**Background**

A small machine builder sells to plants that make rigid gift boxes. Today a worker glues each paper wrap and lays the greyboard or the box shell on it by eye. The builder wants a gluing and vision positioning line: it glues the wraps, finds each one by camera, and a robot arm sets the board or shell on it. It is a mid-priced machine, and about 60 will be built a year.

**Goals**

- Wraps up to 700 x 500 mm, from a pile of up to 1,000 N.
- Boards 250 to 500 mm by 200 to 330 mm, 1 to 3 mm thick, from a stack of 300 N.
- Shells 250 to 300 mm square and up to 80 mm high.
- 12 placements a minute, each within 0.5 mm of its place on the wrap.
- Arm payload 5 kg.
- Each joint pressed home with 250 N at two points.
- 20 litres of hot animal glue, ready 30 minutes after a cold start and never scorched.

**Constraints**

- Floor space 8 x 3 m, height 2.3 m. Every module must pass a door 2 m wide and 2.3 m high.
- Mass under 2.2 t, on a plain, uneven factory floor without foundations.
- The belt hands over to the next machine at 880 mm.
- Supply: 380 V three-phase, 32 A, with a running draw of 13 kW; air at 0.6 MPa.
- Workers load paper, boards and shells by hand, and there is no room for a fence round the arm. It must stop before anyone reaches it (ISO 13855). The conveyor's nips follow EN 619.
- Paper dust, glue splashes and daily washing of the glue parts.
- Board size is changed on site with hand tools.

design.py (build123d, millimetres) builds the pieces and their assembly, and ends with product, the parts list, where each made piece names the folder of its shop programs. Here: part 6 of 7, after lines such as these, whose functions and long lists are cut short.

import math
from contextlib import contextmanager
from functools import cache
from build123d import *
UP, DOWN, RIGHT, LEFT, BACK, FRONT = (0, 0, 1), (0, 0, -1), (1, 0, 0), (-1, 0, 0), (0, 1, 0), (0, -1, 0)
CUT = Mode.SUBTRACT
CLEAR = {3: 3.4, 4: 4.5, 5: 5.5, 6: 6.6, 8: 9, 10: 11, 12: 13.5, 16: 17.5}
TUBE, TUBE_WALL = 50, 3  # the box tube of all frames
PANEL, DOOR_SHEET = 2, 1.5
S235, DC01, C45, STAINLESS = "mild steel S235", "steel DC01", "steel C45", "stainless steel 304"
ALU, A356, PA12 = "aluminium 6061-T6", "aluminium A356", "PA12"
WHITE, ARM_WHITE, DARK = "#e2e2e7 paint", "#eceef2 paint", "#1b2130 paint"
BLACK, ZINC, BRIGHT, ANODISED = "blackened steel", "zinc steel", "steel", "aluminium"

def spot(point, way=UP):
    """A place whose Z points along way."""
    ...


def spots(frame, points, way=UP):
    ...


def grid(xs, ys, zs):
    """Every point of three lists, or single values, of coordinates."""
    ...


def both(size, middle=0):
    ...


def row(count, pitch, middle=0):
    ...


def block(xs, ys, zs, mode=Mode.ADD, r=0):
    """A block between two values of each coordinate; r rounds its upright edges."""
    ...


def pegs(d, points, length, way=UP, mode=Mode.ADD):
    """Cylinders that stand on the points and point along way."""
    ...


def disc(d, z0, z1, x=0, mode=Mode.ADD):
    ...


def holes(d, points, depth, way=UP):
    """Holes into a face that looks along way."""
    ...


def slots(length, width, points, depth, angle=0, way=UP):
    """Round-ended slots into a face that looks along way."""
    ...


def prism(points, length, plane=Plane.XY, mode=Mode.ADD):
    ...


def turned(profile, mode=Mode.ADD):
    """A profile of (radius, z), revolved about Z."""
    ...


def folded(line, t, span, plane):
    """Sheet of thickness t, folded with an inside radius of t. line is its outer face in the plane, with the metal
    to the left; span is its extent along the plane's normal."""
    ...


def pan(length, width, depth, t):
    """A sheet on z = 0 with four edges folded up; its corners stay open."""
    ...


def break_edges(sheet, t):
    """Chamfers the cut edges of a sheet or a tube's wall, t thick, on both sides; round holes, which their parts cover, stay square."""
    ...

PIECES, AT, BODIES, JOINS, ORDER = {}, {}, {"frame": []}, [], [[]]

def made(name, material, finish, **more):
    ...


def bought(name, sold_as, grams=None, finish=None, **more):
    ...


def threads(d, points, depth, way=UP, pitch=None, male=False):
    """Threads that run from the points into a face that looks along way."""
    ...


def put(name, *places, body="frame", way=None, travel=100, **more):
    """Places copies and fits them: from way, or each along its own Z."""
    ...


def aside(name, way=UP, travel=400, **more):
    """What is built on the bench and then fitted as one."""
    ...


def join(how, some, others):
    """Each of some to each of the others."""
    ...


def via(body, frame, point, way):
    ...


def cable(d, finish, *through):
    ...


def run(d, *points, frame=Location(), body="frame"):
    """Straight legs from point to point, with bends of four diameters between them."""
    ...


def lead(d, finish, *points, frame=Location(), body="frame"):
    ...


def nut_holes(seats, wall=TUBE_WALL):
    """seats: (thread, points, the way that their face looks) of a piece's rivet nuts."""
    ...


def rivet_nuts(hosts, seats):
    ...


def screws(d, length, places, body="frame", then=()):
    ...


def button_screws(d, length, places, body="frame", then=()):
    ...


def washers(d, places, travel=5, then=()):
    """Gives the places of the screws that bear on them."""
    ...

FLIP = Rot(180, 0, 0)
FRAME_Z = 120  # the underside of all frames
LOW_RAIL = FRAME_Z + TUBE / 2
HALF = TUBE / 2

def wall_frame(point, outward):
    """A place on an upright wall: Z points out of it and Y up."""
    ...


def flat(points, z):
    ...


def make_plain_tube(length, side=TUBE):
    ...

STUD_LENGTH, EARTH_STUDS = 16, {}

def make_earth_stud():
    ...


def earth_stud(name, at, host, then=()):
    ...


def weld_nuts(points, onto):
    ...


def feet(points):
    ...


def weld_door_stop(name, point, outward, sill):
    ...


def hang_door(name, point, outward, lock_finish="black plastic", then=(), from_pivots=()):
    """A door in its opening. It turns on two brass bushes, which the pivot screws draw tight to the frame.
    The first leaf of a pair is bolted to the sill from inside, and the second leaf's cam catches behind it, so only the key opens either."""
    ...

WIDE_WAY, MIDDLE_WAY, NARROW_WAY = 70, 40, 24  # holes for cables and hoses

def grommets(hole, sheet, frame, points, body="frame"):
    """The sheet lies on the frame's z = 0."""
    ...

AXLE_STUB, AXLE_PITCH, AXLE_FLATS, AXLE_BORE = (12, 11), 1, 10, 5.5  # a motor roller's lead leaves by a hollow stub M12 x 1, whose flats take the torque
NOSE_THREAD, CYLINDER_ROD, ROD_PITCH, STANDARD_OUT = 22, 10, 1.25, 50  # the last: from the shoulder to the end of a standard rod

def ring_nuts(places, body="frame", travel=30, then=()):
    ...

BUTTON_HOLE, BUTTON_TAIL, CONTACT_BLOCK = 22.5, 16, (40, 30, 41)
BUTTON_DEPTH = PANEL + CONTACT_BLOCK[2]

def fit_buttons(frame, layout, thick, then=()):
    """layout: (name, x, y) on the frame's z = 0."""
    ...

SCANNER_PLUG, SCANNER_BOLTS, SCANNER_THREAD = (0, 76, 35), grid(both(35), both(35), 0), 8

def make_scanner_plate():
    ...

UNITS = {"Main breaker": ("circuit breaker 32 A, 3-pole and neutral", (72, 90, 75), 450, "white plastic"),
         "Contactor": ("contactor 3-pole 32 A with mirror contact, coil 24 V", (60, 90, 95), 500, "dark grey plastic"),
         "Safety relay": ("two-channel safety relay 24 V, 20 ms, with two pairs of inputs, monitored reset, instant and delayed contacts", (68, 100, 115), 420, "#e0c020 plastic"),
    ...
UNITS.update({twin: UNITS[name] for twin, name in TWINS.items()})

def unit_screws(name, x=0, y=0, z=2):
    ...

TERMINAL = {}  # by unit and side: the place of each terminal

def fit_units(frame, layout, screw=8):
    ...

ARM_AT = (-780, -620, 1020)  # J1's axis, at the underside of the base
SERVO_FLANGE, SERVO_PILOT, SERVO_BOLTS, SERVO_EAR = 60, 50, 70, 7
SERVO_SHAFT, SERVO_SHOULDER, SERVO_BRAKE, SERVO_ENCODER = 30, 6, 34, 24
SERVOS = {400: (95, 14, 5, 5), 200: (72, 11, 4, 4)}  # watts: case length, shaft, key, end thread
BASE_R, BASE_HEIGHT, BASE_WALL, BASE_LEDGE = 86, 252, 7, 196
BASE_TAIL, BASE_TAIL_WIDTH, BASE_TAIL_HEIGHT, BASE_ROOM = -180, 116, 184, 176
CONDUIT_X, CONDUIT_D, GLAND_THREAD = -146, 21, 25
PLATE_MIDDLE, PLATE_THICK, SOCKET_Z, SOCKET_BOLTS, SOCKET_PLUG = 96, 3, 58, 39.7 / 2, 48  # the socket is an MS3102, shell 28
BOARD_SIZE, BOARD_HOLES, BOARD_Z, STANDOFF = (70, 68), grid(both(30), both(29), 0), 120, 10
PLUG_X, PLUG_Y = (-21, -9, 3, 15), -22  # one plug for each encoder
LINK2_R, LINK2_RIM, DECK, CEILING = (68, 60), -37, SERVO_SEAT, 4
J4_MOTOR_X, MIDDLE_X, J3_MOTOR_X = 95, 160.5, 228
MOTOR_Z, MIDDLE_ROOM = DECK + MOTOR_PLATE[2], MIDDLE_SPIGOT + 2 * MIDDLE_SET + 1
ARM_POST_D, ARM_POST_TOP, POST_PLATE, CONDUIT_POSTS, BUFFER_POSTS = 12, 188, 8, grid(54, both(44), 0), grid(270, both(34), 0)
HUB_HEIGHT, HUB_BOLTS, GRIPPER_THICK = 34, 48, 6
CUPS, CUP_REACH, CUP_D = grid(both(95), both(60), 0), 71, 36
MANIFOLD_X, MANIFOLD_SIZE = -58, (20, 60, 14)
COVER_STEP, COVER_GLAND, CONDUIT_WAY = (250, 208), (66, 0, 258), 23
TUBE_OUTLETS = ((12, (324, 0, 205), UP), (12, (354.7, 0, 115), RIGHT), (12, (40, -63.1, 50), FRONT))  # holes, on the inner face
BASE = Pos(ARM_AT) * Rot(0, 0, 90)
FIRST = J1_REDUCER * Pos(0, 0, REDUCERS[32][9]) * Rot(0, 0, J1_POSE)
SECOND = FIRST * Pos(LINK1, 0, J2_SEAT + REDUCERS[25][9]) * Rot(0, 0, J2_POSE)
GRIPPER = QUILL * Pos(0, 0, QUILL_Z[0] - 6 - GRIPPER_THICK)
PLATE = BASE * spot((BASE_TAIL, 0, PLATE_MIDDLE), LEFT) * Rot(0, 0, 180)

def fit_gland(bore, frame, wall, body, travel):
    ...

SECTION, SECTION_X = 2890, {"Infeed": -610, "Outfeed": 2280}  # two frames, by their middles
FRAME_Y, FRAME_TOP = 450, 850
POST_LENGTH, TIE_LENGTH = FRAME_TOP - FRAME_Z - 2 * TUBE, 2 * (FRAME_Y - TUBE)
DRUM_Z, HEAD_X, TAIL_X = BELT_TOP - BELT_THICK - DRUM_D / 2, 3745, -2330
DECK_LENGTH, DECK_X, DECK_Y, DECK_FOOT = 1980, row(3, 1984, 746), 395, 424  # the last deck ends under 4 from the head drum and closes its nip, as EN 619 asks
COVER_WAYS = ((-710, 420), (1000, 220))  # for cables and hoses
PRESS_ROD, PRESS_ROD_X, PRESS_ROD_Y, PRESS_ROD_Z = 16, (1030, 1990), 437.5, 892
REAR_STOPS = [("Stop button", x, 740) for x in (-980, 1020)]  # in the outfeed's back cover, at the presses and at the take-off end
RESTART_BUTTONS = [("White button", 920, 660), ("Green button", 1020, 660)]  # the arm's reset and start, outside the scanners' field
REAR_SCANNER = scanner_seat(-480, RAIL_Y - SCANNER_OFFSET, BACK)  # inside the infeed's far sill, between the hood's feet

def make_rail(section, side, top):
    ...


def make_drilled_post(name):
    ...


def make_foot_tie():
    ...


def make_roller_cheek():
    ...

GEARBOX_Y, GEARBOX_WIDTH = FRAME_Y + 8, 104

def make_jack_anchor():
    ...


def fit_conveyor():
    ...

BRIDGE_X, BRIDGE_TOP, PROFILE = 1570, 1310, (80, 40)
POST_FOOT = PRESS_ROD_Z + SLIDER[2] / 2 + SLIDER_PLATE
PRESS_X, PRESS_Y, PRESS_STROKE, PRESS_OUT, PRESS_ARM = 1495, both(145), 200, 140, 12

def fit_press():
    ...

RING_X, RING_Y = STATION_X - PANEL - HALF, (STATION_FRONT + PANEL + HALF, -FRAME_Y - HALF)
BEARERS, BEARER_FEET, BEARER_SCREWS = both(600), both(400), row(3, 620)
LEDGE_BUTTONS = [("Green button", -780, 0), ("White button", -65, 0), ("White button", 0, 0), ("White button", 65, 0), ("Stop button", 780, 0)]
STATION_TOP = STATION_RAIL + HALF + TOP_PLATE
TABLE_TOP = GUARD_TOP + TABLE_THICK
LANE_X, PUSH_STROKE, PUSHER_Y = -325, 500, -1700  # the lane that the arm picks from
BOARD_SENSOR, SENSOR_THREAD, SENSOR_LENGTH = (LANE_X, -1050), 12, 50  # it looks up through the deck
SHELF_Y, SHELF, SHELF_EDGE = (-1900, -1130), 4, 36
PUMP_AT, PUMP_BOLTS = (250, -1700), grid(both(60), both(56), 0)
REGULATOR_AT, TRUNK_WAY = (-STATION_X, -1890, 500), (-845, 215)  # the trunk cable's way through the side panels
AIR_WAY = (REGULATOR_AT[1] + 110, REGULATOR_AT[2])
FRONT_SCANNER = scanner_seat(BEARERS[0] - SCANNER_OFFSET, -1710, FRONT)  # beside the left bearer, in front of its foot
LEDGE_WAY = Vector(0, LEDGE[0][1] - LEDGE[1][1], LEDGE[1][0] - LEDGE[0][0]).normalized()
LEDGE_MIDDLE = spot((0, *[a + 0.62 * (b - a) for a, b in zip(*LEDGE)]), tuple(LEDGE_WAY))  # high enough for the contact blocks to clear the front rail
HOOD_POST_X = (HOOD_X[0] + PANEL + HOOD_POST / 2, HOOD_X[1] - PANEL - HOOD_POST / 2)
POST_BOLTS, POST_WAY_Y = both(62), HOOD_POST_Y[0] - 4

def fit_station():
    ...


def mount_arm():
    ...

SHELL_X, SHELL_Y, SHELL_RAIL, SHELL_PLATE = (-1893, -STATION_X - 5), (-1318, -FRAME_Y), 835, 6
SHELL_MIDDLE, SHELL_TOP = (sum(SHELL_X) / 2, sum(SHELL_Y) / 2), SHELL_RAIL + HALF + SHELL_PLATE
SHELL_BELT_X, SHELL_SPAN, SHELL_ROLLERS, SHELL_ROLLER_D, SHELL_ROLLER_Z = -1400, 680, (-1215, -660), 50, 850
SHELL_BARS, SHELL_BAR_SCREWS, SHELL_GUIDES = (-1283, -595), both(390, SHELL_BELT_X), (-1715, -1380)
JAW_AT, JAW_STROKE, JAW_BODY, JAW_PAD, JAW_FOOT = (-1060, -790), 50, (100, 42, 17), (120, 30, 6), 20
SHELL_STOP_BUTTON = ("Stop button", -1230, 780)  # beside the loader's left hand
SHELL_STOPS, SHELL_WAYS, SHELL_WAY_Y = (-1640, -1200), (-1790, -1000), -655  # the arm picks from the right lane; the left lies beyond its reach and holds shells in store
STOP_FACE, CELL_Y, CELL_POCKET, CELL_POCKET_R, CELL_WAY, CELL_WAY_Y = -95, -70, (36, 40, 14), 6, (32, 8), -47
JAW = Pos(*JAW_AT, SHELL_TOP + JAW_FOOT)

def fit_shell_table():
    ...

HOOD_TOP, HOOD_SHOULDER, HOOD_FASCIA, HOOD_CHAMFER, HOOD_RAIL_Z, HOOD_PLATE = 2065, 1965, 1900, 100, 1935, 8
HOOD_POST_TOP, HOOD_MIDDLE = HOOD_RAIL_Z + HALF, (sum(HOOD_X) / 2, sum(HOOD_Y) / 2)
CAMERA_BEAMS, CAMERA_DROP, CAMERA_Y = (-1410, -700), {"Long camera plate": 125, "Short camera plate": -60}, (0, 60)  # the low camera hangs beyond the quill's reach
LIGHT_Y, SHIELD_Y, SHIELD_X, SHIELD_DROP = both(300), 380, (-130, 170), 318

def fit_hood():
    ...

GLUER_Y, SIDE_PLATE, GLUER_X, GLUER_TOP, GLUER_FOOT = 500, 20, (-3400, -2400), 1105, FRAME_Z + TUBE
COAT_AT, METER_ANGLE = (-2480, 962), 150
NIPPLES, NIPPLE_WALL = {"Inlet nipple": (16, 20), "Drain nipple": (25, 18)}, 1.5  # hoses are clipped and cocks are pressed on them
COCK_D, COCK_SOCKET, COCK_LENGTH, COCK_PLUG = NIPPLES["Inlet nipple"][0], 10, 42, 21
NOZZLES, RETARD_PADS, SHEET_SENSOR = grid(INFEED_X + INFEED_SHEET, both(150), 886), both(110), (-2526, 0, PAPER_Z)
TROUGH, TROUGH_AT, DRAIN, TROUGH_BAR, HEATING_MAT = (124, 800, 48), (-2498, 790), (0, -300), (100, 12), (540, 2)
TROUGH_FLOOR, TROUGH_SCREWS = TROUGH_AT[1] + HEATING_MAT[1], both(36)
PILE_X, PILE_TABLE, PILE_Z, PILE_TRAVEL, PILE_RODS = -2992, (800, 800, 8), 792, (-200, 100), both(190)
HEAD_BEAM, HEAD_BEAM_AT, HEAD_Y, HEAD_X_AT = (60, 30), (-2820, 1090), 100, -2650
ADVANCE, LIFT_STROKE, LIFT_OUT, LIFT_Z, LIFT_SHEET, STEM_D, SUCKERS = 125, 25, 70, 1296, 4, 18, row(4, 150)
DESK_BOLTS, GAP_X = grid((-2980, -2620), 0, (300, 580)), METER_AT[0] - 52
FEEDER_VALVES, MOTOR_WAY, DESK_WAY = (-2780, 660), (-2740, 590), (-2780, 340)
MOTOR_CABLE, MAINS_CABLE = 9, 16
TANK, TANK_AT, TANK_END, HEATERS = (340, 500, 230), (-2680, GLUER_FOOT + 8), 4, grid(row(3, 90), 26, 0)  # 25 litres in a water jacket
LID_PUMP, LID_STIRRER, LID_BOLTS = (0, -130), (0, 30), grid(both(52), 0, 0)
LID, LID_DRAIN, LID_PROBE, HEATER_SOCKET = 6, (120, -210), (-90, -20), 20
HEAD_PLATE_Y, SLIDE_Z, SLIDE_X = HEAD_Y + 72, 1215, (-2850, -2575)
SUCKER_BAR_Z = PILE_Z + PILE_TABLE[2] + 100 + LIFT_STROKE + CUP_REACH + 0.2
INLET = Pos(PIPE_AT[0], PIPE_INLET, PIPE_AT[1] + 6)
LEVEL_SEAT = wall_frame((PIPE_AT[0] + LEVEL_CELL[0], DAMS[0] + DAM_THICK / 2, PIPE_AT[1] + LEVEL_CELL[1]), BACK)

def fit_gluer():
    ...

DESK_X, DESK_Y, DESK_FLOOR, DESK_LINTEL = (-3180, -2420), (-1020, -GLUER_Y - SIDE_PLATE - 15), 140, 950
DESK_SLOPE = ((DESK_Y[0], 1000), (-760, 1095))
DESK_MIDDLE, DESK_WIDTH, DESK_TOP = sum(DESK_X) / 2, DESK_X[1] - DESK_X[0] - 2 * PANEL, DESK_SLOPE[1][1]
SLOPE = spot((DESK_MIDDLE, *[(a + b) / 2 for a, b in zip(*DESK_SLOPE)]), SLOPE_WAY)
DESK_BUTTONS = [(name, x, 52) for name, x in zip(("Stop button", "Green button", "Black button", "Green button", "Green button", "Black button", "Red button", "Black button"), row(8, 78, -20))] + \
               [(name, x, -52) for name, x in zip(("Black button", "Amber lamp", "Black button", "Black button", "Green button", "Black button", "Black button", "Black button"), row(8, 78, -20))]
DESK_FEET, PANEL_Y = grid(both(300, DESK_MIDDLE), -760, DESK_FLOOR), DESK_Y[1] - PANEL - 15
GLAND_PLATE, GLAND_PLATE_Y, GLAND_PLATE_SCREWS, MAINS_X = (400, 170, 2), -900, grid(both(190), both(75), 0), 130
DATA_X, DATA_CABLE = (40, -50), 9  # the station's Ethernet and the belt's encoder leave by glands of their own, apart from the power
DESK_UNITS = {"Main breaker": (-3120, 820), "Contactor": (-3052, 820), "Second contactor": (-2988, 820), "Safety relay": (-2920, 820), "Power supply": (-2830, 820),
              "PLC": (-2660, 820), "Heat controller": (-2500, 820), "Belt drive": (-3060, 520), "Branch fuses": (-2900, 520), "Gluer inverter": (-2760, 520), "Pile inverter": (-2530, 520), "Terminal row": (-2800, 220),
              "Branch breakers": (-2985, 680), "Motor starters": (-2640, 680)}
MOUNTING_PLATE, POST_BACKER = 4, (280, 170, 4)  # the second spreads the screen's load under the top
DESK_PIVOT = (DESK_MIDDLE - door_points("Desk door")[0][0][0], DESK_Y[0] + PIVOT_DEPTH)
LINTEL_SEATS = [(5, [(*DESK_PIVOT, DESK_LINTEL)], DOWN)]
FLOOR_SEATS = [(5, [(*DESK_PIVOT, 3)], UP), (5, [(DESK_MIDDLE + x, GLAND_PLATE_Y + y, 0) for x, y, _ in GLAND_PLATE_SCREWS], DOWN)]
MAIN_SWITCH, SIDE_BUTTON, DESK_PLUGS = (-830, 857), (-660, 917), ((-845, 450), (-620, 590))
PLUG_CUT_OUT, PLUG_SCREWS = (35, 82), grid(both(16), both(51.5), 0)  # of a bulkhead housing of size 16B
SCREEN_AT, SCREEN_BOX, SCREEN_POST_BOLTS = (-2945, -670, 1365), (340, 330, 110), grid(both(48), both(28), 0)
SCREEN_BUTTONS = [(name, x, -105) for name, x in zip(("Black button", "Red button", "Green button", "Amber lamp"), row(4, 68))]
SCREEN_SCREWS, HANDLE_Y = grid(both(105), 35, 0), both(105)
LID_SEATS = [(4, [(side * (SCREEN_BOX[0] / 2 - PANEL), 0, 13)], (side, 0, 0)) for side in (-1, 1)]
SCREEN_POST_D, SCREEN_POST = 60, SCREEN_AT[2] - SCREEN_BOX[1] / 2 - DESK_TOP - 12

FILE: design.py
@cache
def make_desk_side(right):
    with BuildPart() as side:  # X is the line's Y, Y is height
        prism([(DESK_Y[0], DESK_FLOOR), (DESK_Y[1], DESK_FLOOR), (DESK_Y[1], DESK_TOP), *DESK_SLOPE[::-1]], PANEL)
        slots(110, 6, grid(-820, row(6, 18, 630), PANEL), PANEL)
        if right:
            holes(BUTTON_HOLE, flat((MAIN_SWITCH, SIDE_BUTTON), PANEL), PANEL)
            for y, z in DESK_PLUGS:
                block(both(PLUG_CUT_OUT[0] / 2, y), both(PLUG_CUT_OUT[1] / 2, z), (0, PANEL), CUT, r=3)
                holes(CLEAR[4], [(y + u, z + v, PANEL) for u, v, _ in PLUG_SCREWS], PANEL)
        break_edges(side, PANEL)
    return side.part


@cache
def make_desk_floor():
    with BuildPart() as floor:
        block(both(DESK_WIDTH / 2, DESK_MIDDLE), (DESK_Y[0], DESK_Y[1] - PANEL), (0, 3))
        holes(CLEAR[16], flat(DESK_FEET, 3), 3)
        block(both(GLAND_PLATE[0] / 2 - 20, DESK_MIDDLE), both(GLAND_PLATE[1] / 2 - 20, GLAND_PLATE_Y), (0, 3), CUT, r=10)
        nut_holes(FLOOR_SEATS, 3)
        break_edges(floor, 3)
    return floor.part


@cache
def make_gland_plate():
    with BuildPart() as plate:
        block(both(GLAND_PLATE[0] / 2), both(GLAND_PLATE[1] / 2), (0, GLAND_PLATE[2]), r=6)
        holes(CLEAR[5], GLAND_PLATE_SCREWS, GLAND_PLATE[2], DOWN)
        holes(GLAND_THREAD + 0.5, grid((MAINS_X, *DATA_X), 0, 0), GLAND_PLATE[2], DOWN)
        break_edges(plate, GLAND_PLATE[2])
    return plate.part


@cache
def make_door_jamb():
    """Stiffens a side's front edge; the lock's cam catches behind the left one."""
    with BuildPart() as jamb:
        block((0, 16), (DESK_FLOOR + 3, DESK_LINTEL), (0, 3))
    return jamb.part


@cache
def make_mounting_plate():
    with BuildPart() as plate:
        block(both(DESK_WIDTH / 2 - 20, DESK_MIDDLE), (175, 920), (0, MOUNTING_PLATE), r=5)
        holes(CLEAR[8], [(x, z, MOUNTING_PLATE) for x, _, z in DESK_BOLTS], MOUNTING_PLATE)
        holes(WIDE_WAY, [(*DESK_WAY, MOUNTING_PLATE)], MOUNTING_PLATE)
        holes(4, [p for name, at in DESK_UNITS.items() for p in unit_screws(name, *at, MOUNTING_PLATE)], MOUNTING_PLATE)
    return plate.part


@cache
def make_post_backer():
    length, width, thick = POST_BACKER
    with BuildPart() as backer:
        block(both(length / 2), both(width / 2), (0, thick), r=10)
        disc(40, 0, thick, mode=CUT)
        holes(CLEAR[6], flat(SCREEN_POST_BOLTS, thick), thick)
    return backer.part


@cache
def make_button_plate():
    with BuildPart() as plate:
        block(both(330, -20), both(110), (0, 1), r=6)
        holes(BUTTON_HOLE, [(x, y, 1) for _, x, y in DESK_BUTTONS], 1)
        break_edges(plate, 1)
    return plate.part


@cache
def make_main_switch():
    with BuildPart() as switch:
        turned([(0, -BUTTON_TAIL), (10, -BUTTON_TAIL), (10, -14), (NOSE_THREAD / 2, -14), (NOSE_THREAD / 2, 0), (52, 0), (50, 8), (30, 10), (28, 18), (0, 18)])
        block(both(7), both(34), (18, 36), r=5)
    return switch.part


@cache
def make_heavy_plug():
    with BuildPart() as plug:
        block(both(22), both(58), (0, 24), r=6)
        block(both(21), both(42), (24, 84), r=8)
        pegs(38, [(0, -42, 54)], 30, FRONT)
        holes(4, PLUG_SCREWS, 12, DOWN)
    return plug.part


@cache
def make_screen_post():
    with BuildPart() as post:
        disc(SCREEN_POST_D, 0, SCREEN_POST)
        disc(SCREEN_POST_D - 2 * TUBE_WALL, 0, SCREEN_POST, mode=CUT)
    return post.part


@cache
def make_screen_flange(length):
    with BuildPart() as flange:
        block(both(length / 2), both(46), (0, 6), r=16)
        disc(40, 0, 6, mode=CUT)
        holes(6, flat(SCREEN_POST_BOLTS, 6), 6)
    return flange.part


def screen_holes(t):
    block(both(92), both(58, 35), (0, t), CUT, r=3)
    holes(BUTTON_HOLE, [(x, y, t) for _, x, y in SCREEN_BUTTONS], t)
    holes(CLEAR[4], flat(SCREEN_SCREWS, t), t)


@cache
def make_screen_box():
    width, height, depth = SCREEN_BOX
    with BuildPart() as box:
        pan(width, height, depth, PANEL)
        screen_holes(PANEL)
        holes(CLEAR[6], [(x, -height / 2, depth / 2 + y) for x, y, _ in SCREEN_POST_BOLTS], PANEL, FRONT)
        holes(40, [(0, -height / 2, depth / 2)], PANEL, FRONT)
        for side in (-1, 1):
            holes(CLEAR[6], grid(side * width / 2, HANDLE_Y, 40), PANEL, (side, 0, 0))
            holes(CLEAR[4], grid(side * width / 2, 0, depth - 13), PANEL, (side, 0, 0))
        break_edges(box, PANEL)
    return box.part


@cache
def make_screen_lid():
    width, height = (v - 2 * PANEL for v in SCREEN_BOX[:2])
    with BuildPart() as lid:
        folded([(-width / 2, 24), (-width / 2, 0), (width / 2, 0), (width / 2, 24)], PANEL, both(height / 2 - 0.5), Plane.XZ)
        nut_holes(LID_SEATS, PANEL)
        break_edges(lid, PANEL)
    return lid.part


@cache
def make_screen_bezel():
    with BuildPart() as bezel:
        block(both(150), both(145), (0, 1), r=12)
        screen_holes(1)
        break_edges(bezel, 1)
    return bezel.part


@cache
def make_touch_screen():
    with BuildPart() as screen:
        block(both(116), both(80, 35), (0, 9), r=6)
        block(both(90), both(56, 35), (-36, 0))
        block(both(100), both(58, 35), (8.4, 9), CUT)
        holes(4, SCREEN_SCREWS, 7, DOWN)
    return screen.part


@cache
def make_screen_corner():
    """A bumper over one corner of the box; the corner is the origin."""
    with BuildPart() as corner:
        prism([(0, 0), (-44, 0), (-44, 6, 3), (8, 8, 14), (6, -44, 3), (0, -44)], SCREEN_BOX[2])
        prism([(-44, 0), (-44, 6, 3), (8, 8, 14), (6, -44, 3), (-14, -44), (-14, -14), (-44, -14)], 4, Plane.XY.offset(-4))
    return corner.part


@cache
def make_handle():
    with BuildPart() as handle:
        with BuildLine() as path:
            FilletPolyline((0, HANDLE_Y[0], 0), (0, HANDLE_Y[0], 68), (0, HANDLE_Y[1], 68), (0, HANDLE_Y[1], 0), radius=28)
        with BuildSketch():
            with Locations((0, HANDLE_Y[0])):
                Circle(10)
        sweep(path=path.line)
        holes(6, grid(0, HANDLE_Y, 0), 14, DOWN)
    return handle.part


def fit_screen():
    x, y, z = SCREEN_AT
    width, height, depth = SCREEN_BOX
    inward, outward = wall_frame((x, y - depth / 2, z), BACK), wall_frame((x, y - depth / 2, z), FRONT)
    with aside("screen"):
        post = put(made("Screen post", S235, WHITE), Pos(x, y, DESK_TOP + 6))
        join("weld", post, put(made("Post base", S235, WHITE), Pos(x, y, DESK_TOP), way=DOWN) + put(made("Post head", S235, WHITE), Pos(x, y, z - height / 2 - 6)))
        box = put(made("Screen box", DC01, "#d2d4d8 paint"), inward, way=UP)
        screws(6, 12, washers(6, spots(Pos(x, y, z - height / 2 + PANEL), SCREEN_POST_BOLTS)))
        put(made("Screen bezel", ALU, "#55565a paint"), outward)
        put(bought("Touch screen", "touch panel 7 inch, 24 V, Ethernet", 600, "#14141e plastic", threads=threads(4, SCREEN_SCREWS, 7, DOWN)), outward * Pos(0, 0, 1), travel=50)
        button_screws(4, 8, spots(outward * Pos(0, 0, -PANEL), SCREEN_SCREWS, DOWN))
        fit_buttons(outward * Pos(0, 0, 1), SCREEN_BUTTONS, PANEL + 1)
        for side in (-1, 1):
            wall = wall_frame((x + side * width / 2, y - depth / 2 + 40, z), (side, 0, 0))
            put(bought("Handle", "bow handle 210, aluminium, M6", 260, ANODISED, threads=threads(6, grid(0, HANDLE_Y, 0), 14, DOWN)), wall)
            screws(6, 12, spots(wall, grid(0, HANDLE_Y, -PANEL), DOWN))
        with aside("screen lid", BACK, 100):
            rivet_nuts(put(made("Screen lid", DC01, "#d2d4d8 paint"), wall_frame((x, y + depth / 2, z), FRONT)), LID_SEATS)
        for side in (-1, 1):
            button_screws(4, 12, [spot((x + side * width / 2, y + depth / 2 - 13, z), (side, 0, 0))])
        corners = [inward * Pos(u * width / 2, v * height / 2, 0) * Rot(0, 0, turn) for u, v, turn in ((1, 1, 0), (-1, 1, 90), (-1, -1, 180), (1, -1, 270))]
        join("glue", put(made("Screen corner", "ASA", "black plastic"), *corners, way=FRONT, travel=120), box)
    under = Pos(x, y, DESK_TOP - PANEL - POST_BACKER[2])
    put(made("Post backer", S235, ZINC), under, way=DOWN, travel=300)
    screws(6, 12, spots(under, SCREEN_POST_BOLTS, DOWN), then=[(0, 0, -300)])


def fit_desk():
    spacer = made("Desk spacer", S235, ZINC)
    put(spacer, *spots(Pos(0, -GLUER_Y - SIDE_PLATE, 0), DESK_BOLTS, FRONT))
    right = wall_frame((DESK_X[1], 0, 0), RIGHT)
    with aside("desk", FRONT):
        shell = put(made("Desk shell", DC01, WHITE), Pos())
        floor = put(made("Desk floor", S235, WHITE), Pos(0, 0, DESK_FLOOR), way=DOWN)
        sides = put(made("Desk left side", DC01, WHITE), wall_frame((DESK_X[0], 0, 0), RIGHT), way=LEFT) + put(made("Desk right side", DC01, WHITE), right * Pos(0, 0, -PANEL))
        join("weld", sides, shell + floor)
        join("weld", shell, floor)
        door_z = (DESK_FLOOR + 3 + DESK_LINTEL) / 2
        for side, x, y, facing in zip(sides, both(DESK_WIDTH / 2, DESK_MIDDLE), (TUBE, TUBE - 3), (FRONT, BACK)):
            join("weld", put(made("Door jamb", S235, WHITE), wall_frame((x, DESK_Y[0] + y, 0), facing), way=RIGHT if facing == FRONT else LEFT), [side])
        weld_door_stop("Desk door", (DESK_MIDDLE, DESK_Y[0], door_z), FRONT, floor)
        earth_stud("Desk", Pos(DESK_X[0] + 60, -640, DESK_FLOOR + 3), floor, then=[(0, 0, 300)])
        weld_nuts(DESK_FEET, floor * 2)
        rivet_nuts(shell, LINTEL_SEATS)
        rivet_nuts(floor, FLOOR_SEATS)
        feet(DESK_FEET)
        grommets(WIDE_WAY, PANEL, wall_frame((0, DESK_Y[1], 0), FRONT), [(*DESK_WAY, 0)])
        put(made("Button plate", STAINLESS, "#a4a8b0 paint"), SLOPE)
        fit_buttons(SLOPE * Pos(0, 0, 1), DESK_BUTTONS, PANEL + 1, then=[(0, 0, -300)])
        put(bought("Main switch", "main switch 3-pole 32 A, lockable", 220, "#8a7078 plastic", threads=threads(NOSE_THREAD, [(0, 0, 0)], 14, pitch=1.5, male=True)), right * Pos(*MAIN_SWITCH, 0), travel=30)
        ring_nuts([right * Pos(*MAIN_SWITCH, -PANEL) * FLIP])
        put(bought("Heavy plug", "keyed heavy-duty connector 16B, 32 poles of 16 A, housing and hood", 420, "#2a2e3a paint", threads=threads(4, PLUG_SCREWS, 12, DOWN)), *spots(right, flat(DESK_PLUGS, 0)))
        button_screws(4, 12, spots(right, [(y + u, z + v, -PANEL) for y, z in DESK_PLUGS for u, v, _ in PLUG_SCREWS], DOWN), then=[(-100, 0, 0)])
        fit_screen()
    put(spacer, *spots(Pos(0, DESK_Y[1] - PANEL, 0), DESK_BOLTS, FRONT))
    plate = wall_frame((0, PANEL_Y, 0), FRONT)
    with aside("mounting plate", FRONT, 60, then=[(0, 0, 24), (0, -460, 0)]):
        put(made("Mounting plate", S235, ZINC), plate)
        fit_units(plate * Pos(0, 0, MOUNTING_PLATE), DESK_UNITS)
    screws(8, 50, spots(Pos(0, PANEL_Y - MOUNTING_PLATE, 0), DESK_BOLTS, FRONT))
    fit_buttons(right, [("Black button", *SIDE_BUTTON)], PANEL, then=[(-100, -100, -100), (0, -400, 0)])
    hang_door("Desk door", (DESK_MIDDLE, DESK_Y[0], door_z), FRONT, then=[(0, 35, 0), (290, 0, 0), (0, 0, -490)])
    under = Pos(DESK_MIDDLE, GLAND_PLATE_Y, DESK_FLOOR - GLAND_PLATE[2])
    with aside("gland plate", DOWN, 20):
        put(made("Gland plate", S235, ZINC), under)
        for x, d in zip((MAINS_X, *DATA_X), (MAINS_CABLE, DATA_CABLE, DATA_CABLE)):
            fit_gland(d, under * Pos(x, 0, 0) * FLIP, GLAND_PLATE[2], "frame", 20)
    screws(5, 12, spots(under, GLAND_PLATE_SCREWS, DOWN))


# ================================================================ Cables and hoses

POWER, SIGNAL, AIR, CLEAR_TUBE = "black rubber", "grey rubber", "#7fa8d0 plastic", "#c4c6cc plastic"
EARTH = "#7fae2a plastic"


def shifted(point, x=0, y=0, z=0):
    return tuple(Vector(point) + (x, y, z))


def terminal(name, side, k, out):
    """A unit's terminal, and the point where its lead turns off, so far out from the unit's foot."""
    at = TERMINAL[name][side][k]
    return tuple(at.position), tuple((at * Pos(0, 0, out - UNITS[name][1][2] + 16)).position)


def link(d, finish, one, other, out):
    """A lead between two units on one plate."""
    lead(d, finish, *terminal(*one, out), *terminal(*other, out)[::-1])


def earth(name, *way):
    """A lead from an earth stud, along way, to an earth bar."""
    stud = EARTH_STUDS[name]
    lead(5, EARTH, stud.position, (stud * Pos(0, 0, 44)).position, *way)


def chain(frame, layout, out):
    """A loom of several cores from button to button; gives its two ends."""
    tails = [(x, y, -BUTTON_DEPTH) for _, x, y in layout]
    for a, b in zip(tails, tails[1:]):
        step_across = (Vector(b) - Vector(a)).normalized() * 5
        a, b = Vector(a) + step_across, Vector(b) - step_across
        lead(4, SIGNAL, a, shifted(a, z=-out), shifted(b, z=-out), b, frame=frame)
    return [[tuple((frame * Pos(tail) * Pos(0, 0, -z)).position) for z in (0, out + 10)] for tail in (tails[0], tails[-1])]


def wire_desk():
    entry, switch = (DESK_MIDDLE + MAINS_X, GLAND_PLATE_Y), (DESK_X[1] - BUTTON_TAIL, *MAIN_SWITCH)
    lead(MAINS_CABLE, POWER, (entry[0], entry[1] + 700, 8), (*entry, 8), (*entry, 700), (entry[0] + 100, switch[1], switch[2] - 5), shifted(switch, z=-5))
    for k in range(3):  # the 32 A runs in single cores of 6 mm2 as far as the branch breakers
        core = shifted(switch, y=6 * k - 6, z=6)
        lead(5, POWER, core, shifted(core, -50), (switch[0] - 110, -745 + 6 * k, 880 + 6 * k), *terminal("Main breaker", 1, k, 190 - 7 * k)[::-1])
        link(5, POWER, ("Main breaker", -1, 2 - k), ("Contactor", -1, k), 110 + 8 * k)
        link(5, POWER, ("Contactor", 1, 2 - k), ("Second contactor", 1, k), 110 + 8 * k)
        link(5, POWER, ("Second contactor", -1, k), ("Branch breakers", 1, 3 + k), 118 + 7 * k)
    link(6, POWER, ("Main breaker", -1, 4), ("Power supply", -1, 0), 160)
    link(8, POWER, ("Branch breakers", -1, 4), ("Terminal row", 1, 0), 215)
    link(8, POWER, ("Branch breakers", 1, 9), ("Motor starters", 1, 0), 125)
    link(8, POWER, ("Motor starters", -1, 4), ("Terminal row", 1, 2), 175)
    link(4, SIGNAL, ("PLC", -1, 5), ("Motor starters", 1, 5), 120)
    for k in range(2):  # 4 mm2 for the 20 A; every thinner lead lies behind a fuse
        link(5, POWER, ("Power supply", -1, 2 + k), ("Branch fuses", 1, k), 228)
    link(6, SIGNAL, ("Branch fuses", -1, 2), ("Terminal row", -1, 3), 110)
    link(6, SIGNAL, ("Safety relay", -1, 0), ("Terminal row", -1, 1), 238)
    earth("Desk", *terminal("Terminal row", -1, 0, 85)[::-1])
    stud = EARTH_STUDS["Desk door"]  # its lead hangs in a loop beside the pivot
    cable(5, EARTH, via("desk door 1", stud, (0, 0, 0), UP), via("desk door 1", stud, (0, 0, 24), UP),
          *run(5, (DESK_PIVOT[0] - 20, -900, 170), *terminal("Terminal row", -1, 7, 150)[::-1]))
    link(4, SIGNAL, ("Safety relay", 1, 0), ("Second contactor", 1, 3), 135)
    link(4, SIGNAL, ("Safety relay", 1, 1), ("Contactor", 1, 3), 145)
    link(4, SIGNAL, ("Branch fuses", 1, 4), ("PLC", 1, 0), 245)
    link(4, SIGNAL, ("PLC", -1, 0), ("Safety relay", -1, 1), 150)
    link(4, SIGNAL, ("PLC", 1, 9), ("Heat controller", 1, 0), 110)
    link(6, SIGNAL, ("PLC", -1, 7), ("Terminal row", 1, 7), 120)
    link(6, POWER, ("Branch breakers", 1, 8), ("Heat controller", -1, 0), 185)
    for k, name in enumerate(("Belt drive", "Gluer inverter", "Pile inverter")):
        link(6, POWER, ("Branch breakers", -1, (0, 8, 9)[k]), (name, 1, 0), 210 - 10 * (k > 0))
        link(4, SIGNAL, ("PLC", -1, 1 + k), (name, 1, 1), 200 - 8 * k)
        link(4, SIGNAL, ("Safety relay", *((1, 3), (-1, 2), (-1, 3))[k]), (name, 1, 2), 220 + 6 * k)  # safe torque off
    first, last = chain(SLOPE, DESK_BUTTONS[1:8] + DESK_BUTTONS[:7:-1], 25)
    lead(4, SIGNAL, *last, shifted(last[1], z=-40), shifted(last[1], 300, 120, -40), *terminal("PLC", 1, 2, 200)[::-1])
    lead(4, SIGNAL, *first, shifted(first[1], z=-55), shifted(first[1], 60, 90, -70), *terminal("Branch fuses", 1, 5, 255)[::-1])  # the common supply
    stop = SLOPE * Pos(*DESK_BUTTONS[0][1:], -BUTTON_DEPTH)
    lead(4, SIGNAL, stop.position, (stop * Pos(0, 0, -40)).position, *terminal("Safety relay", 1, 2, 175)[::-1])
    button = (DESK_X[1] - BUTTON_DEPTH, *SIDE_BUTTON)
    lead(4, SIGNAL, button, shifted(button, -40), shifted(button, -120, -60), *terminal("PLC", 1, 8, 165)[::-1])
    x, y, z = SCREEN_AT
    face = wall_frame((x, y - SCREEN_BOX[2] / 2, z), FRONT)
    lead(6, SIGNAL, (x, y - 20, z + 35), (x, y + 8, z + 35), (x, y + 8, 960), shifted(terminal("PLC", 1, 4, 0)[0], y=-70, z=100), *terminal("PLC", 1, 4, 140)[::-1])
    first, _ = chain(face, SCREEN_BUTTONS, 20)
    lead(4, SIGNAL, *first, shifted(first[1], z=140), shifted(first[1], 60, 10, 140), (x - 42, y - 20, z + 35))
    for k, (y, z) in enumerate(DESK_PLUGS):  # two looms end on each plug: one for power, one for 24 V and the stop circuit
        for lane, one in enumerate((("Terminal row", -1, 8 + k), (("Terminal row", 1, 9), ("Belt drive", -1, 2))[k])):
            out, at = 262 + 14 * lane - 28 * k, (DESK_X[1], y, z - 6 + 12 * lane)
            start = terminal(*one, out)
            lead(9, POWER, *start, (at[0] - 50, start[1][1], at[2] - 70 * (not k)), shifted(at, -50), at)


def out_of_gland(one, x):
    """From a unit in the desk down through the gland plate."""
    start, way = terminal(*one, 290), (DESK_MIDDLE + x, GLAND_PLATE_Y)
    return (*start, (*way, start[1][2] - 120), (*way, 70))

def wire_gluer():
    def out_of_desk(one, x, z, out):
        way = (DESK_WAY[0] + x, DESK_WAY[1] + z)
        start = terminal(*one, out)
        return (*start, (way[0], start[1][1], way[1]), (way[0], -440, way[1]))

    x, z = MOTOR_WAY
    lead(MOTOR_CABLE, POWER, *out_of_desk(("Gluer inverter", -1, 4), 16, 16, 165), (x, -440, 575), (x, 330, 575), (x, 400, z), (x, 600, z), (x, 600, 745), (COAT_AT[0] - 160, 600, 745))
    lead(9, POWER, *out_of_desk(("Pile inverter", -1, 3), -22, 0, 180), (PILE_X - 210, -440, DESK_WAY[1]), (PILE_X - 210, -440, 522), (PILE_X - 210, -62, 522))
    for k, (x, z, _) in enumerate(HEATERS):
        end, beside, behind = (TANK_AT[0] + x, TANK[1] / 2 + TANK_END + HEATER_SOCKET + 45, TANK_AT[1] + z), TANK_AT[0] - TANK[0] / 2 - 25 - 10 * k, 390 + 10 * k
        lead(7, POWER, *out_of_desk(("Heat controller", -1, 2 + k), 10 * k - 10, -22, 200 + 9 * k), (beside, -400, end[2]), (beside, behind, end[2]), (end[0], behind, end[2]), end)
    mat = (TROUGH_AT[0] - TROUGH_BAR[0] / 2 - 6, 0, TROUGH_AT[1] - 8)
    lead(5, POWER, *out_of_desk(("Terminal row", 1, 6), 10, 8, 93), (-2700, -425, 550), (mat[0], -425, 550), (mat[0], -380, 755), shifted(mat, z=-27), mat)
    for k, (_, y) in enumerate((LID_PUMP, LID_STIRRER)):
        lead(7, POWER, *out_of_desk(("Terminal row", 1, 4 + k), -10 + 10 * k, 2, 85), (-2810 + 10 * k, -400, 500), (-2810 + 10 * k, y, 500), (TANK_AT[0] - 44, y, 500))
    lead(5, SIGNAL, *out_of_desk(("PLC", -1, 6), -6, 22, 150), *terminal("Feeder valves", -1, 4, 85)[::-1])
    earth("Gluer", *out_of_desk(("Terminal row", -1, 5), 20, -4, 100)[::-1])
    lid = TANK_AT[1] + TANK[2] + LID
    probe = (TANK_AT[0] + LID_PROBE[0], LID_PROBE[1], lid + 30)
    lead(4, SIGNAL, *out_of_desk(("Heat controller", -1, 1), 8, -10, 192), (probe[0], -400, 475), shifted(probe, z=31), probe)
    cell = (HEAD_BEAM_AT[0] - HEAD_BEAM[0] / 2 - 10, 0, HEAD_BEAM_AT[1] + 6)
    lead(4, SIGNAL, cell, shifted(cell, z=24), shifted(cell, y=-430, z=24), (cell[0], -430, 760), *terminal("Feeder valves", 1, 8, 85)[::-1])
    cell = (LEVEL_SEAT * Pos(-16, 0, 10)).position
    lead(4, SIGNAL, cell, shifted(cell, 26), (cell.X + 26, -415, 1042), (-2700, -415, 1042), (-2720, -415, 760), *terminal("Feeder valves", -1, 2, 85)[::-1])
    cell, first, last = shifted(SHEET_SENSOR, z=-SENSOR_LENGTH), *[shifted(nozzle, 12) for nozzle in NOZZLES]
    lead(4, SIGNAL, cell, shifted(cell, z=-12), shifted(cell, -46, z=-8), (first[0], -425, 866), (first[0], -425, 895), (-2700, -425, 895), *terminal("Feeder valves", 1, 2, 75)[::-1])
    lead(4, AIR, shifted(first, y=10), shifted(last, y=-10))
    lead(4, AIR, shifted(first, y=-10), (first[0], -415, first[2]), (-2690, -415, first[2]), *terminal("Feeder valves", 1, 5, 85)[::-1])
    inlet = (INLET * Pos(0, 0, NIPPLES["Inlet nipple"][1] + COCK_LENGTH)).position  # its hose is trace heated from the heat controller
    lead(16, CLEAR_TUBE, (TANK_AT[0], LID_PUMP[1] - 74, lid + 24), (TANK_AT[0], -440, lid + 24), (TANK_AT[0], -440, 1205), (inlet.X, inlet.Y, 1205), inlet)
    drain, back = (TROUGH_AT[0] + DRAIN[0], DRAIN[1]), (TANK_AT[0] + LID_DRAIN[0], LID_DRAIN[1])
    lead(30, CLEAR_TUBE, (*drain, TROUGH_FLOOR - NIPPLES["Drain nipple"][1]), (*drain, 620), (*back, 490), (*back, lid - 10))
    for k, z in enumerate((20, LIFT_STROKE + 87)):  # loops to the lift cylinder, which moves with the slide
        start = terminal("Feeder valves", 1, k, 85)
        foot = (-2920 - 12 * k, -450, 1060)
        cable(6, POWER, *run(6, *start, (foot[0], start[1][1], 860), foot)[:-1], via("frame", Pos(), foot, (0.2, 0.4, 1)),
              via("frame", Pos(), (-2830, -130, 1175 + 14 * k), (0.4, 1, 0.15)), via("advance", Pos(), (HEAD_X_AT - 55, HEAD_Y + 25, LIFT_Z + z - 30), (0.4, 0.6, 0.7)),
              via("advance", Pos(), (HEAD_X_AT - 22, HEAD_Y + 66, LIFT_Z + z), RIGHT), via("advance", Pos(), (HEAD_X_AT, HEAD_Y + 32, LIFT_Z + z), FRONT))
    for k, x in enumerate(SLIDE_X):
        start, end = terminal("Feeder valves", 1, 3 + k, 85), (x + 30 - 60 * k, HEAD_PLATE_Y - 15, SLIDE_Z - 24)
        lead(6, AIR, *start, shifted(start[1], z=430), (end[0], end[1], 1135), end)
    cups = [(HEAD_X_AT, y, SUCKER_BAR_Z + 22) for y in SUCKERS]
    start = terminal("Feeder valves", 1, 7, 85)
    cable(6, POWER, *run(6, *start, shifted(start[1], z=330)), via("suckers", Pos(), shifted(cups[0], y=-70, z=50), BACK), via("suckers", Pos(), cups[0], DOWN))
    for a, b in zip(cups, cups[1:]):
        lead(4, POWER, shifted(a, y=2), shifted(a, y=2, z=26), shifted(a, -28, 12, 34), shifted(b, -28, -12, 34), shifted(b, y=-2, z=26), shifted(b, y=-2), body="suckers")
    start = terminal("Valve island", 1, 9, 160)
    lead(8, AIR, *start, (start[1][0], -400, 333), (start[1][0] - 100, -330, 333), (-2300, -380, 333), (-2600, -380, 333), (-2728, -400, 560), *terminal("Feeder valves", -1, 0, 100)[::-1])


def wire_conveyor():
    y, z = DESK_PLUGS[1]
    start = terminal("Belt terminals", -1, 1, 150)
    lead(22, POWER, (DESK_X[1] + 54, y, z - 72), (DESK_X[1] + 54, y, 300), (-2200, -330, 300), (start[1][0], -330 + 263, 300), start[0])
    for k, x in enumerate(DECK_X):
        start = terminal("Belt terminals", 1, k, 110 + 12 * k)
        lead(8, POWER, *start, (start[1][0], 380, start[1][2]), (start[1][0], 380, 605 + 12 * k), (x, 380, 605 + 12 * k), (x, 60, 605 + 12 * k))
    (x, z), socket = COVER_WAYS[1], (HEAD_X - 280, GEARBOX_Y + 65, DRUM_Z - 141)
    start, x = terminal("Belt terminals", -1, 2, 90), SECTION_X["Outfeed"] + x
    lead(12, POWER, *start, (x, start[1][1], z), (x, socket[1], z), (socket[0], socket[1], z + 200), socket)
    under, encoder = FRAME_Z - 12, (HEAD_X - 337, socket[1], DRUM_Z - 98)
    lead(DATA_CABLE, SIGNAL, *out_of_gland(("Belt drive", -1, 4), DATA_X[1]), (DESK_MIDDLE + DATA_X[1], -640, under), (DESK_MIDDLE + DATA_X[1], -200, under), (encoder[0], -200, under),
         (encoder[0], encoder[1], under), encoder)
    near, far = [(SECTION_X["Outfeed"] + x, FRAME_Y - CONTACT_BLOCK[2], z) for _, x, z in REAR_STOPS]
    start = terminal("Belt terminals", -1, 0, 80)
    lead(5, SIGNAL, far, shifted(far, y=-34), shifted(near, 8, -34), shifted(near, 8))
    lead(5, SIGNAL, shifted(near, -8), shifted(near, -8, -40), (start[1][0], near[1] - 40, near[2]), (start[1][0], near[1] - 40, start[1][2]), *start[::-1])
    for section in SECTION_X:
        earth(section, *terminal("Belt terminals", -1, 1, 60)[::-1])
    (x, z), rear = COVER_WAYS[0], PRESS_ROD_Y + 40
    for k, (y, port) in enumerate((y, port) for y in PRESS_Y for port in (20, PRESS_STROKE + 87)):
        start, lane, end = terminal("Valve island", 1, 3 + k, 200), 7 * k - 10.5, (PRESS_X, y + 32, BRIDGE_TOP + PRESS_ARM + port)
        way, over = SECTION_X["Outfeed"] + x + lane, BRIDGE_TOP + 30
        rise = [(PRESS_X, y + 58, over + 70), (PRESS_X, y + 58, end[2])] if end[2] > over + 70 else [shifted(end, y=40)]
        fixed = run(6, *start, (start[1][0], -100 - 2 * lane, z), (way, -100 - 2 * lane, z), (way, rear + 20, z))
        loop = [via("frame", Pos(), (way, rear + 110, z - 200), DOWN), via("bridge", Pos(), (way, rear + 170, z - 200), UP)]  # slack for the bridge's travel
        cable(6, CLEAR_TUBE, *fixed, *loop, *run(6, (way, rear, POST_FOOT + 60), (way, rear, over), (way, y + 100, over), *rise, end, body="bridge"))


def wire_station():
    (y, z), (way_y, way_z) = DESK_PLUGS[0], TRUNK_WAY
    start = terminal("Station terminals", 1, 0, 150)
    lead(30, POWER, (DESK_X[1] + 54, y, z - 72), (DESK_X[1] + 54, y, 165), (-2050, way_y, way_z), (-700, way_y, way_z), (-680, start[1][1], start[1][2]), start[1], start[0])
    end, above = terminal("Station inputs", 1, 0, 200)
    lead(DATA_CABLE, SIGNAL, *out_of_gland(("PLC", -1, 8), DATA_X[0]), (-2350, GLAND_PLATE_Y, 70), (-2050, way_y - 22, way_z - 6), (-740, way_y - 22, way_z - 6),
         (-720, *above[1:]), above, end)
    link(8, POWER, ("Station terminals", 1, 4), ("Arm controller", -1, 4), 165)
    link(6, POWER, ("Station terminals", -1, 6), ("Pusher drive", -1, 0), 200)
    link(4, SIGNAL, ("Station terminals", 1, 5), ("Guard relay", -1, 1), 150)  # safe torque off, on its way to the arm controller
    link(4, SIGNAL, ("Station terminals", -1, 7), ("Pusher drive", -1, 1), 185)
    link(5, SIGNAL, ("Station terminals", 1, 9), ("Roller driver", 1, 0), 120)  # its 24 V come through the safety relay
    link(6, SIGNAL, ("Station terminals", 1, 7), ("Vision computer", -1, 1), 110)
    link(5, SIGNAL, ("Station terminals", 1, 8), ("Station inputs", 1, 4), 90)
    link(5, SIGNAL, ("Station inputs", 1, 7), ("Valve island", -1, 0), 100)
    link(6, SIGNAL, ("Station inputs", 1, 6), ("Vision computer", -1, 3), 130)
    link(4, SIGNAL, ("Station inputs", -1, 7), ("Roller driver", -1, 0), 90)
    link(4, SIGNAL, ("Station inputs", -1, 6), ("Pusher drive", -1, 2), 172)
    link(6, SIGNAL, ("Vision computer", 1, 0), ("Arm controller", 1, 9), 160)
    floor = LOW_RAIL + HALF + SHELF
    lead(8, POWER, *terminal("Station terminals", -1, 9, 240), (PUMP_AT[0] - 20, PUMP_AT[1], floor + 240), (PUMP_AT[0] - 20, PUMP_AT[1], floor + 205))
    lead(10, AIR, (PUMP_AT[0] + 140, PUMP_AT[1], floor + 250), (PUMP_AT[0] + 140, PUMP_AT[1], floor + 300), *terminal("Valve island", -1, 4, 300)[::-1])
    x, y, z = REGULATOR_AT
    cable(22, POWER, via("frame", Pos(), (x - 62, y, z - 160), DOWN), via("frame", Pos(), (x - 55, y, 170), (0.2, 0, -1)), via("frame", Pos(), (x + 10, y + 130, 100), (0.4, 1, 0)),
          via("frame", Pos(), (-RING_X, y + 440, 105), BACK),  # tied under the side rail until it is behind the front scanner
          via("frame", Pos(), (x + 120, y + 800, 11), BACK))
    lead(10, AIR, (x - 62, y + 32, z), (x - 62, *AIR_WAY), (x + 200, *AIR_WAY), *terminal("Valve island", -1, 8, z - floor)[::-1])
    opening = (-765, -1000, STATION_TOP)
    earth("Station", (BEARERS[0], -1100, 340), *terminal("Station terminals", 1, 1, 170)[::-1])
    for k, (d, finish) in enumerate(((8, POWER), (6, SIGNAL))):  # the pusher's motor and encoder
        servo = (LANE_X + 200, -1065 + 20 * k, STATION_TOP + 32)
        lead(d, finish, *terminal("Pusher drive", 1, k, 420), (20 * k, -1550, 700), (20 * k, servo[1], 700), (20 * k, *servo[1:]), servo)
    cell = (*BOARD_SENSOR, TABLE_TOP - SENSOR_LENGTH)
    lead(4, SIGNAL, cell, shifted(cell, z=-40), shifted(opening, z=60), shifted(opening, z=-200), *terminal("Station inputs", 1, 1, 300)[::-1])
    for k, (name, x, _) in enumerate(LEDGE_BUTTONS):
        tail, unit = (LEDGE_MIDDLE * Pos(x, 0, -BUTTON_DEPTH)).position, "Station terminals" if name == "Stop button" else "Station inputs"
        lead(4, SIGNAL, tail, tail - LEDGE_WAY * 25, (tail.X, -1910, 700 - 6 * k), *terminal(unit, -1, k, 330)[::-1])
    tail = (SHELL_X[0] + CONTACT_BLOCK[2], *SHELL_STOP_BUTTON[1:])
    lead(5, SIGNAL, tail, shifted(tail, 40), (tail[0] + 40, tail[1], 500), (-980, way_y + 22, way_z - 6), (-760, way_y + 22, way_z - 6), *terminal("Station terminals", 1, 2, 210)[::-1])
    for k, x in enumerate((12, JAW_BODY[0] - 8)):
        port, way, lane = (JAW * Pos(x, JAW_BODY[1] / 2, JAW_BODY[2] / 2)).position, (SHELL_WAYS[1] - 4 + 8 * k, SHELL_WAY_Y - 4), (way_y - 5 + 10 * k, way_z - 24)
        lead(4, AIR, port, shifted(port, y=30), (*way, SHELL_TOP + 40), (*way, 480), (-960, *lane), (-780, *lane), (-740, lane[0], 330), *terminal("Valve island", 1, 7 + k, 220)[::-1])
    for k, (x, way) in enumerate(zip(SHELL_STOPS, SHELL_WAYS)):
        cell, lane = (x, SHELL_BARS[1] + CELL_Y + 6, SHELL_TOP + 12 + CELL_POCKET[2]), (way_y - 10 + 10 * k, way_z + 24)
        lead(4, SIGNAL, cell, shifted(cell, y=24), shifted(cell, y=24, z=40), (way, SHELL_WAY_Y + 20, cell[2] + 40), (way, SHELL_WAY_Y, SHELL_TOP + 30), (way, SHELL_WAY_Y, 500), (-980, *lane), (-760, *lane),
             *terminal("Station inputs", 1, 2 + k, 230)[::-1])
    axle = (SHELL_BELT_X + SHELL_SPAN / 2 + AXLE_STUB[1], SHELL_ROLLERS[1], SHELL_ROLLER_Z)
    lead(5, POWER, axle, shifted(axle, 30), shifted(axle, 30, z=-400), (-980, way_y + 12, way_z + 22), (-760, way_y + 12, way_z + 22), *terminal("Roller driver", 1, 1, 250)[::-1])


def wire_guard():
    """The leads to the guard relay run above the frames' lower rails, clear of the beams."""
    def to_relay(k, d, *way):
        (x, y, _), (end, above) = way[-1], terminal("Guard relay", 1, k, 160)
        lane, behind, low = BEARERS[0] + TUBE, end[1] + 50 + 15 * k, FRAME_Z + TUBE + 100 + 7 * k
        lead(d, SIGNAL, *way, (x, y, low), (lane, y, low), (lane, behind, low), (end[0], behind, low), (end[0], behind, above[2]), above, end)

    for k, seat in enumerate((FRONT_SCANNER, REAR_SCANNER)):
        to_relay(k, 6, *[(seat * Pos(shifted(SCANNER_PLUG, y=out))).position for out in (0, 130)])
    reset, start = [(SECTION_X["Outfeed"] + x, FRAME_Y - CONTACT_BLOCK[2], z) for _, x, z in RESTART_BUTTONS]
    lead(4, SIGNAL, start, shifted(start, y=-34), shifted(reset, 8, -34), shifted(reset, 8))
    to_relay(2, 5, shifted(reset, -8), shifted(reset, -8, -40))
    link(6, SIGNAL, ("Guard relay", -1, 0), ("Arm controller", -1, 6), 165)  # protective stop and safe torque off, two channels each
    link(5, SIGNAL, ("Station terminals", 1, 6), ("Guard relay", -1, 2), 160)  # 24 V
    link(4, SIGNAL, ("Guard relay", -1, 3), ("Station inputs", -1, 5), 140)  # the relay's state and the start button


def wire_hood():
    """The left beam's cables come down beside the rear post; those of the right beam run inside the front post."""
    high, (way_x, way_z) = HOOD_TOP - 22, COVER_WAYS[0]
    for right, (x, y, drop) in enumerate(zip(CAMERA_BEAMS, CAMERA_Y, CAMERA_DROP.values())):
        sockets = [(x + HALF + 48, y, HOOD_RAIL_Z - drop + 25)] + [(x + 150, v, HOOD_RAIL_Z - HALF) for v in LIGHT_Y]
        for k, end in enumerate(sockets):
            start = terminal("Vision computer", 1, 3 + 3 * right + k, 330 + 10 * k - 100 * (not right))
            if right:
                u, v, _ = shifted((HOOD_POST_X[1], POST_WAY_Y, 0), *polar(10, 120 * k))
                way = [(u, v, 620), (u, v, HOOD_POST_TOP + 12), (u, -400 + 10 * k, high), (end[0], -400 + 10 * k, high)]
            else:
                u, hole = HOOD_POST_X[0] + 52 + 10 * k, (SECTION_X["Infeed"] + way_x + 9 * (k - 1), 0, way_z + 9)
                way = [(-500, -500, hole[2]), (hole[0], 200, hole[2]), (hole[0], 560, hole[2]), (u, 560, 620), (u, 560, 1820), (u, 500, 1880), (u, 500, high), (end[0], 500 - 10 * k, high)]
            lead(8, POWER, *start, *way, (end[0], end[1], high), end)
    cell, x, u = (CAMERA_BEAMS[0] - HALF - 10, 0, HOOD_RAIL_Z + 6), SECTION_X["Infeed"] + way_x, HOOD_POST_X[0] + 82
    start = terminal("Belt terminals", -1, 0, 70)
    lead(4, SIGNAL, *start, (x, start[1][1], way_z - 4), (x, 560, way_z - 4), (u, 560, 620), (u, 560, 1820), (u, 500, 1880), (u, 500, high - 30), (*cell[:2], high - 30), cell)


CONDUIT_MOUTH = (COVER_GLAND[0], 0, ARM_POST_TOP - 6)
COIL_R, COIL_PITCH, COIL_TURNS = 16, 10, 5.25  # the vacuum switch's lead is a coiled cord, which gives with the quill's stroke and turn


def coil(start):
    """Along the second link: it begins at its top, heading outward, and ends heading down."""
    quarters = [(k * COIL_PITCH / 4, *polar(COIL_R, 90 + 90 * k)) for k in range(round(4 * COIL_TURNS) + 1)]
    return [via("J2", SECOND, shifted(start, x, y, z - COIL_R), (COIL_PITCH / math.tau, -z, y)) for x, y, z in quarters]


def conduit(a=0, b=0):
    """The arch from the base to the cover, in the lane that lies a and b off its middle."""
    arch = [(via("frame", BASE, (CONDUIT_X, 0, BASE_TAIL_HEIGHT + z), UP), (a, b, 0)) for z in (-16, 40)]
    arch += [(via("J1", FIRST, (10, -70, 330), (0.25, 0.2, 1)), (a, b, 0)), (via("J1", FIRST, (250, -15, 560), RIGHT), (0, b, -a))]
    arch += [(via("J2", SECOND, point, DOWN), (-a, b, 0)) for point in (shifted(COVER_GLAND, z=36), CONDUIT_MOUTH)]
    return [[body, list(shifted(point, *lane)), way] for (body, point, way), lane in arch]


def wire_arm():
    plug = (PLATE * Pos(0, SOCKET_Z - PLATE_MIDDLE, PLATE_THICK + SOCKET_PLUG)).position
    lead(14, POWER, plug, shifted(plug, y=-70), shifted(plug, 150, -70, -40), (-630, -735, 1030), (-630, -735, 860), (-765, -880, 860), (-765, -900, 600), *terminal("Arm controller", 1, 1, 300)[::-1])
    pins, throat, mouth = (BASE_TAIL + 11, 0, SOCKET_Z), (CONDUIT_X, 0, BASE_TAIL_HEIGHT - 16), CONDUIT_MOUTH
    lead(5, POWER, shifted(pins, y=7, z=-10), (-100, 7, SOCKET_Z - 10), (-80, 0, BASE_LEDGE - 80), (-39, 0, BASE_LEDGE - 80), frame=BASE)
    lead(4, SIGNAL, shifted(pins, y=-7, z=-10), (-90, -7, SOCKET_Z - 10), (-70, 0, BASE_LEDGE - 106), (-34, 0, BASE_LEDGE - 106), frame=BASE)
    for y in PLUG_X:  # backup volts to the encoders' cores
        socket, pin = (BASE_TAIL + STANDOFF + 11, y + 1, BOARD_Z + PLUG_Y), shifted(pins, y=y / 2 + 1.5, z=16)
        lead(2, SIGNAL, socket, shifted(socket, 16), shifted(pin, 26), pin, frame=BASE)
    cable(CONDUIT_D, POWER, *conduit())

    def up_the_arm(d, lane, in_base, in_cover):
        """From the base through the conduit and into the cover."""
        below = run(d, *in_base, shifted(throat, lane[1], -lane[0], -24), shifted(throat, lane[1], -lane[0]), frame=BASE)
        return below[:-1] + conduit(*lane) + run(d, shifted(mouth, -lane[0], lane[1]), shifted(mouth, -lane[0], lane[1], -26), *in_cover, frame=SECOND, body="J2")[1:]

    def from_socket(d, lane, in_cover):
        start = shifted(pins, y=-2 * lane[0], z=lane[1] + 5)
        return up_the_arm(d, lane, [start, (-112, *start[1:]), (-112, start[1], 122)], in_cover)

    power_lanes, signal_lanes = grid(both(2.1), both(5.2), 0), grid(both(5.7), both(3.9), 0)
    for k, x in enumerate((0, J4_MOTOR_X, J3_MOTOR_X)):
        face, braked = (MOTOR_Z if x else DECK) + SERVOS[200][0], SERVO_BRAKE * (x == J3_MOTOR_X)
        for d, finish, lanes, u, y, z, out in ((4, POWER, power_lanes, x + 4, SERVO_FLANGE / 2 + 9, face - 15, 51), (3, SIGNAL, signal_lanes, x - 4, 34, face + braked + 11, 44)):
            cable(d, finish, *from_socket(d, lanes[k][:2], [(u, out - 4, 162), (u, out, z), (u, y, z)]))
    a, b, c = (tuple(Vector(point) + Vector(way) * 11) for _, point, way in TUBE_OUTLETS)
    inlets = [(MANIFOLD_X, y, GRIPPER_THICK + MANIFOLD_SIZE[2] + 10) for y in both(9)]
    hoses = [([(250, -24, 175), (a[0], -14, 170), (a[0], 0, 190), a],
              [via("J2", SECOND, (372, 0, 272), RIGHT), via("J2", SECOND, (445, 0, 120), DOWN), via("J2", SECOND, (420, 10, -130), (-0.6, 0, -1)),
               via("J3", GRIPPER, (0, 45, 130), (-1, 0, -0.6)), via("J3", GRIPPER, inlets[1], DOWN)]),
             ([(240, -22, 166), (325, -20, b[2]), (335, 0, b[2]), b],
              [via("J2", SECOND, (540, 0, -20), (0.5, 0, -1)), via("J2", SECOND, (520, -10, -190), (-1, 0, -0.6)),
               via("J3", GRIPPER, (0, -45, 130), (-1, 0, -0.4)), via("J3", GRIPPER, inlets[0], DOWN)])]
    for k, (in_cover, outside) in enumerate(hoses):
        start, side = terminal("Valve island", 1, k, 380 + 8 * k), 1 - 2 * k
        way = [(BASE.inverse() * Pos(p)).position for p in (*start, (ARM_AT[0] - 6 * side, ARM_AT[1], start[1][2]))]
        cable(6, CLEAR_TUBE, *up_the_arm(6, (-3.1 * side, 0), [*way, (0, 6 * side, 40), (-85, 24 * side, 40), (-125, 24 * side, 120)], in_cover), *outside)
    cable(4, POWER, *from_socket(4, power_lanes[3][:2], [(c[0] - 6, -42, 140), (c[0], -42, c[2]), c]), *coil(shifted(c, y=-COIL_R)), via("J2", SECOND, (120, -92, -30), (1, 0, -1.1)),
          via("J3", GRIPPER, (MANIFOLD_X - 50, 0, 130), (0.3, 0, -1)), via("J3", GRIPPER, (MANIFOLD_X - MANIFOLD_SIZE[0] / 2, 0, GRIPPER_THICK + 10), RIGHT))
    for x, y, _ in CUPS:
        side, lane = math.copysign(1, x), math.copysign(16, y)
        port = (MANIFOLD_X + side * MANIFOLD_SIZE[0] / 2, lane, GRIPPER_THICK + 9)
        lead(4, CLEAR_TUBE, port, shifted(port, 16 * side), (port[0] + 30 * side, y * 0.8, 44), (x, y, 44), (x, y, 22), frame=GRIPPER, body="J3")


# ================================================================ The line, module by module

fit_conveyor()
fit_press()
fit_station()
mount_arm()
fit_shell_table()
fit_hood()
fit_gluer()
fit_desk()
wire_desk()
wire_gluer()
wire_conveyor()
wire_station()
wire_guard()
wire_hood()
wire_arm()


if __name__ == "__main__":
    assembly = Compound(children=[
        *[p * make_rail("Infeed", "near", False) for p in AT["Infeed near sill"]],  # Infeed near sill
        *[p * make_rail("Infeed", "far", False) for p in AT["Far sill"]],  # Far sill
        *[p * make_foot_tie() for p in AT["Foot tie"]],  # Foot tie
        *[p * make_drilled_post("Tail post") for p in AT["Tail post"]],  # Tail post
        *[p * make_plain_tube(POST_LENGTH) for p in AT["Post"]],  # Post
        *[p * make_rail("Infeed", "near", True) for p in AT["Infeed near rail"]],  # Infeed near rail
        *[p * make_rail("Infeed", "far", True) for p in AT["Infeed far rail"]],  # Infeed far rail
        *[p * make_roller_cheek() for p in AT["Roller cheek"]],  # Roller cheek
        *[p * make_jack_anchor() for p in AT["Jack anchor"]],  # Jack anchor
        *[p * make_scanner_plate() for p in AT["Scanner plate"]],  # Scanner plate
        *[p * make_earth_stud() for p in AT["Earth stud"]],  # Earth stud
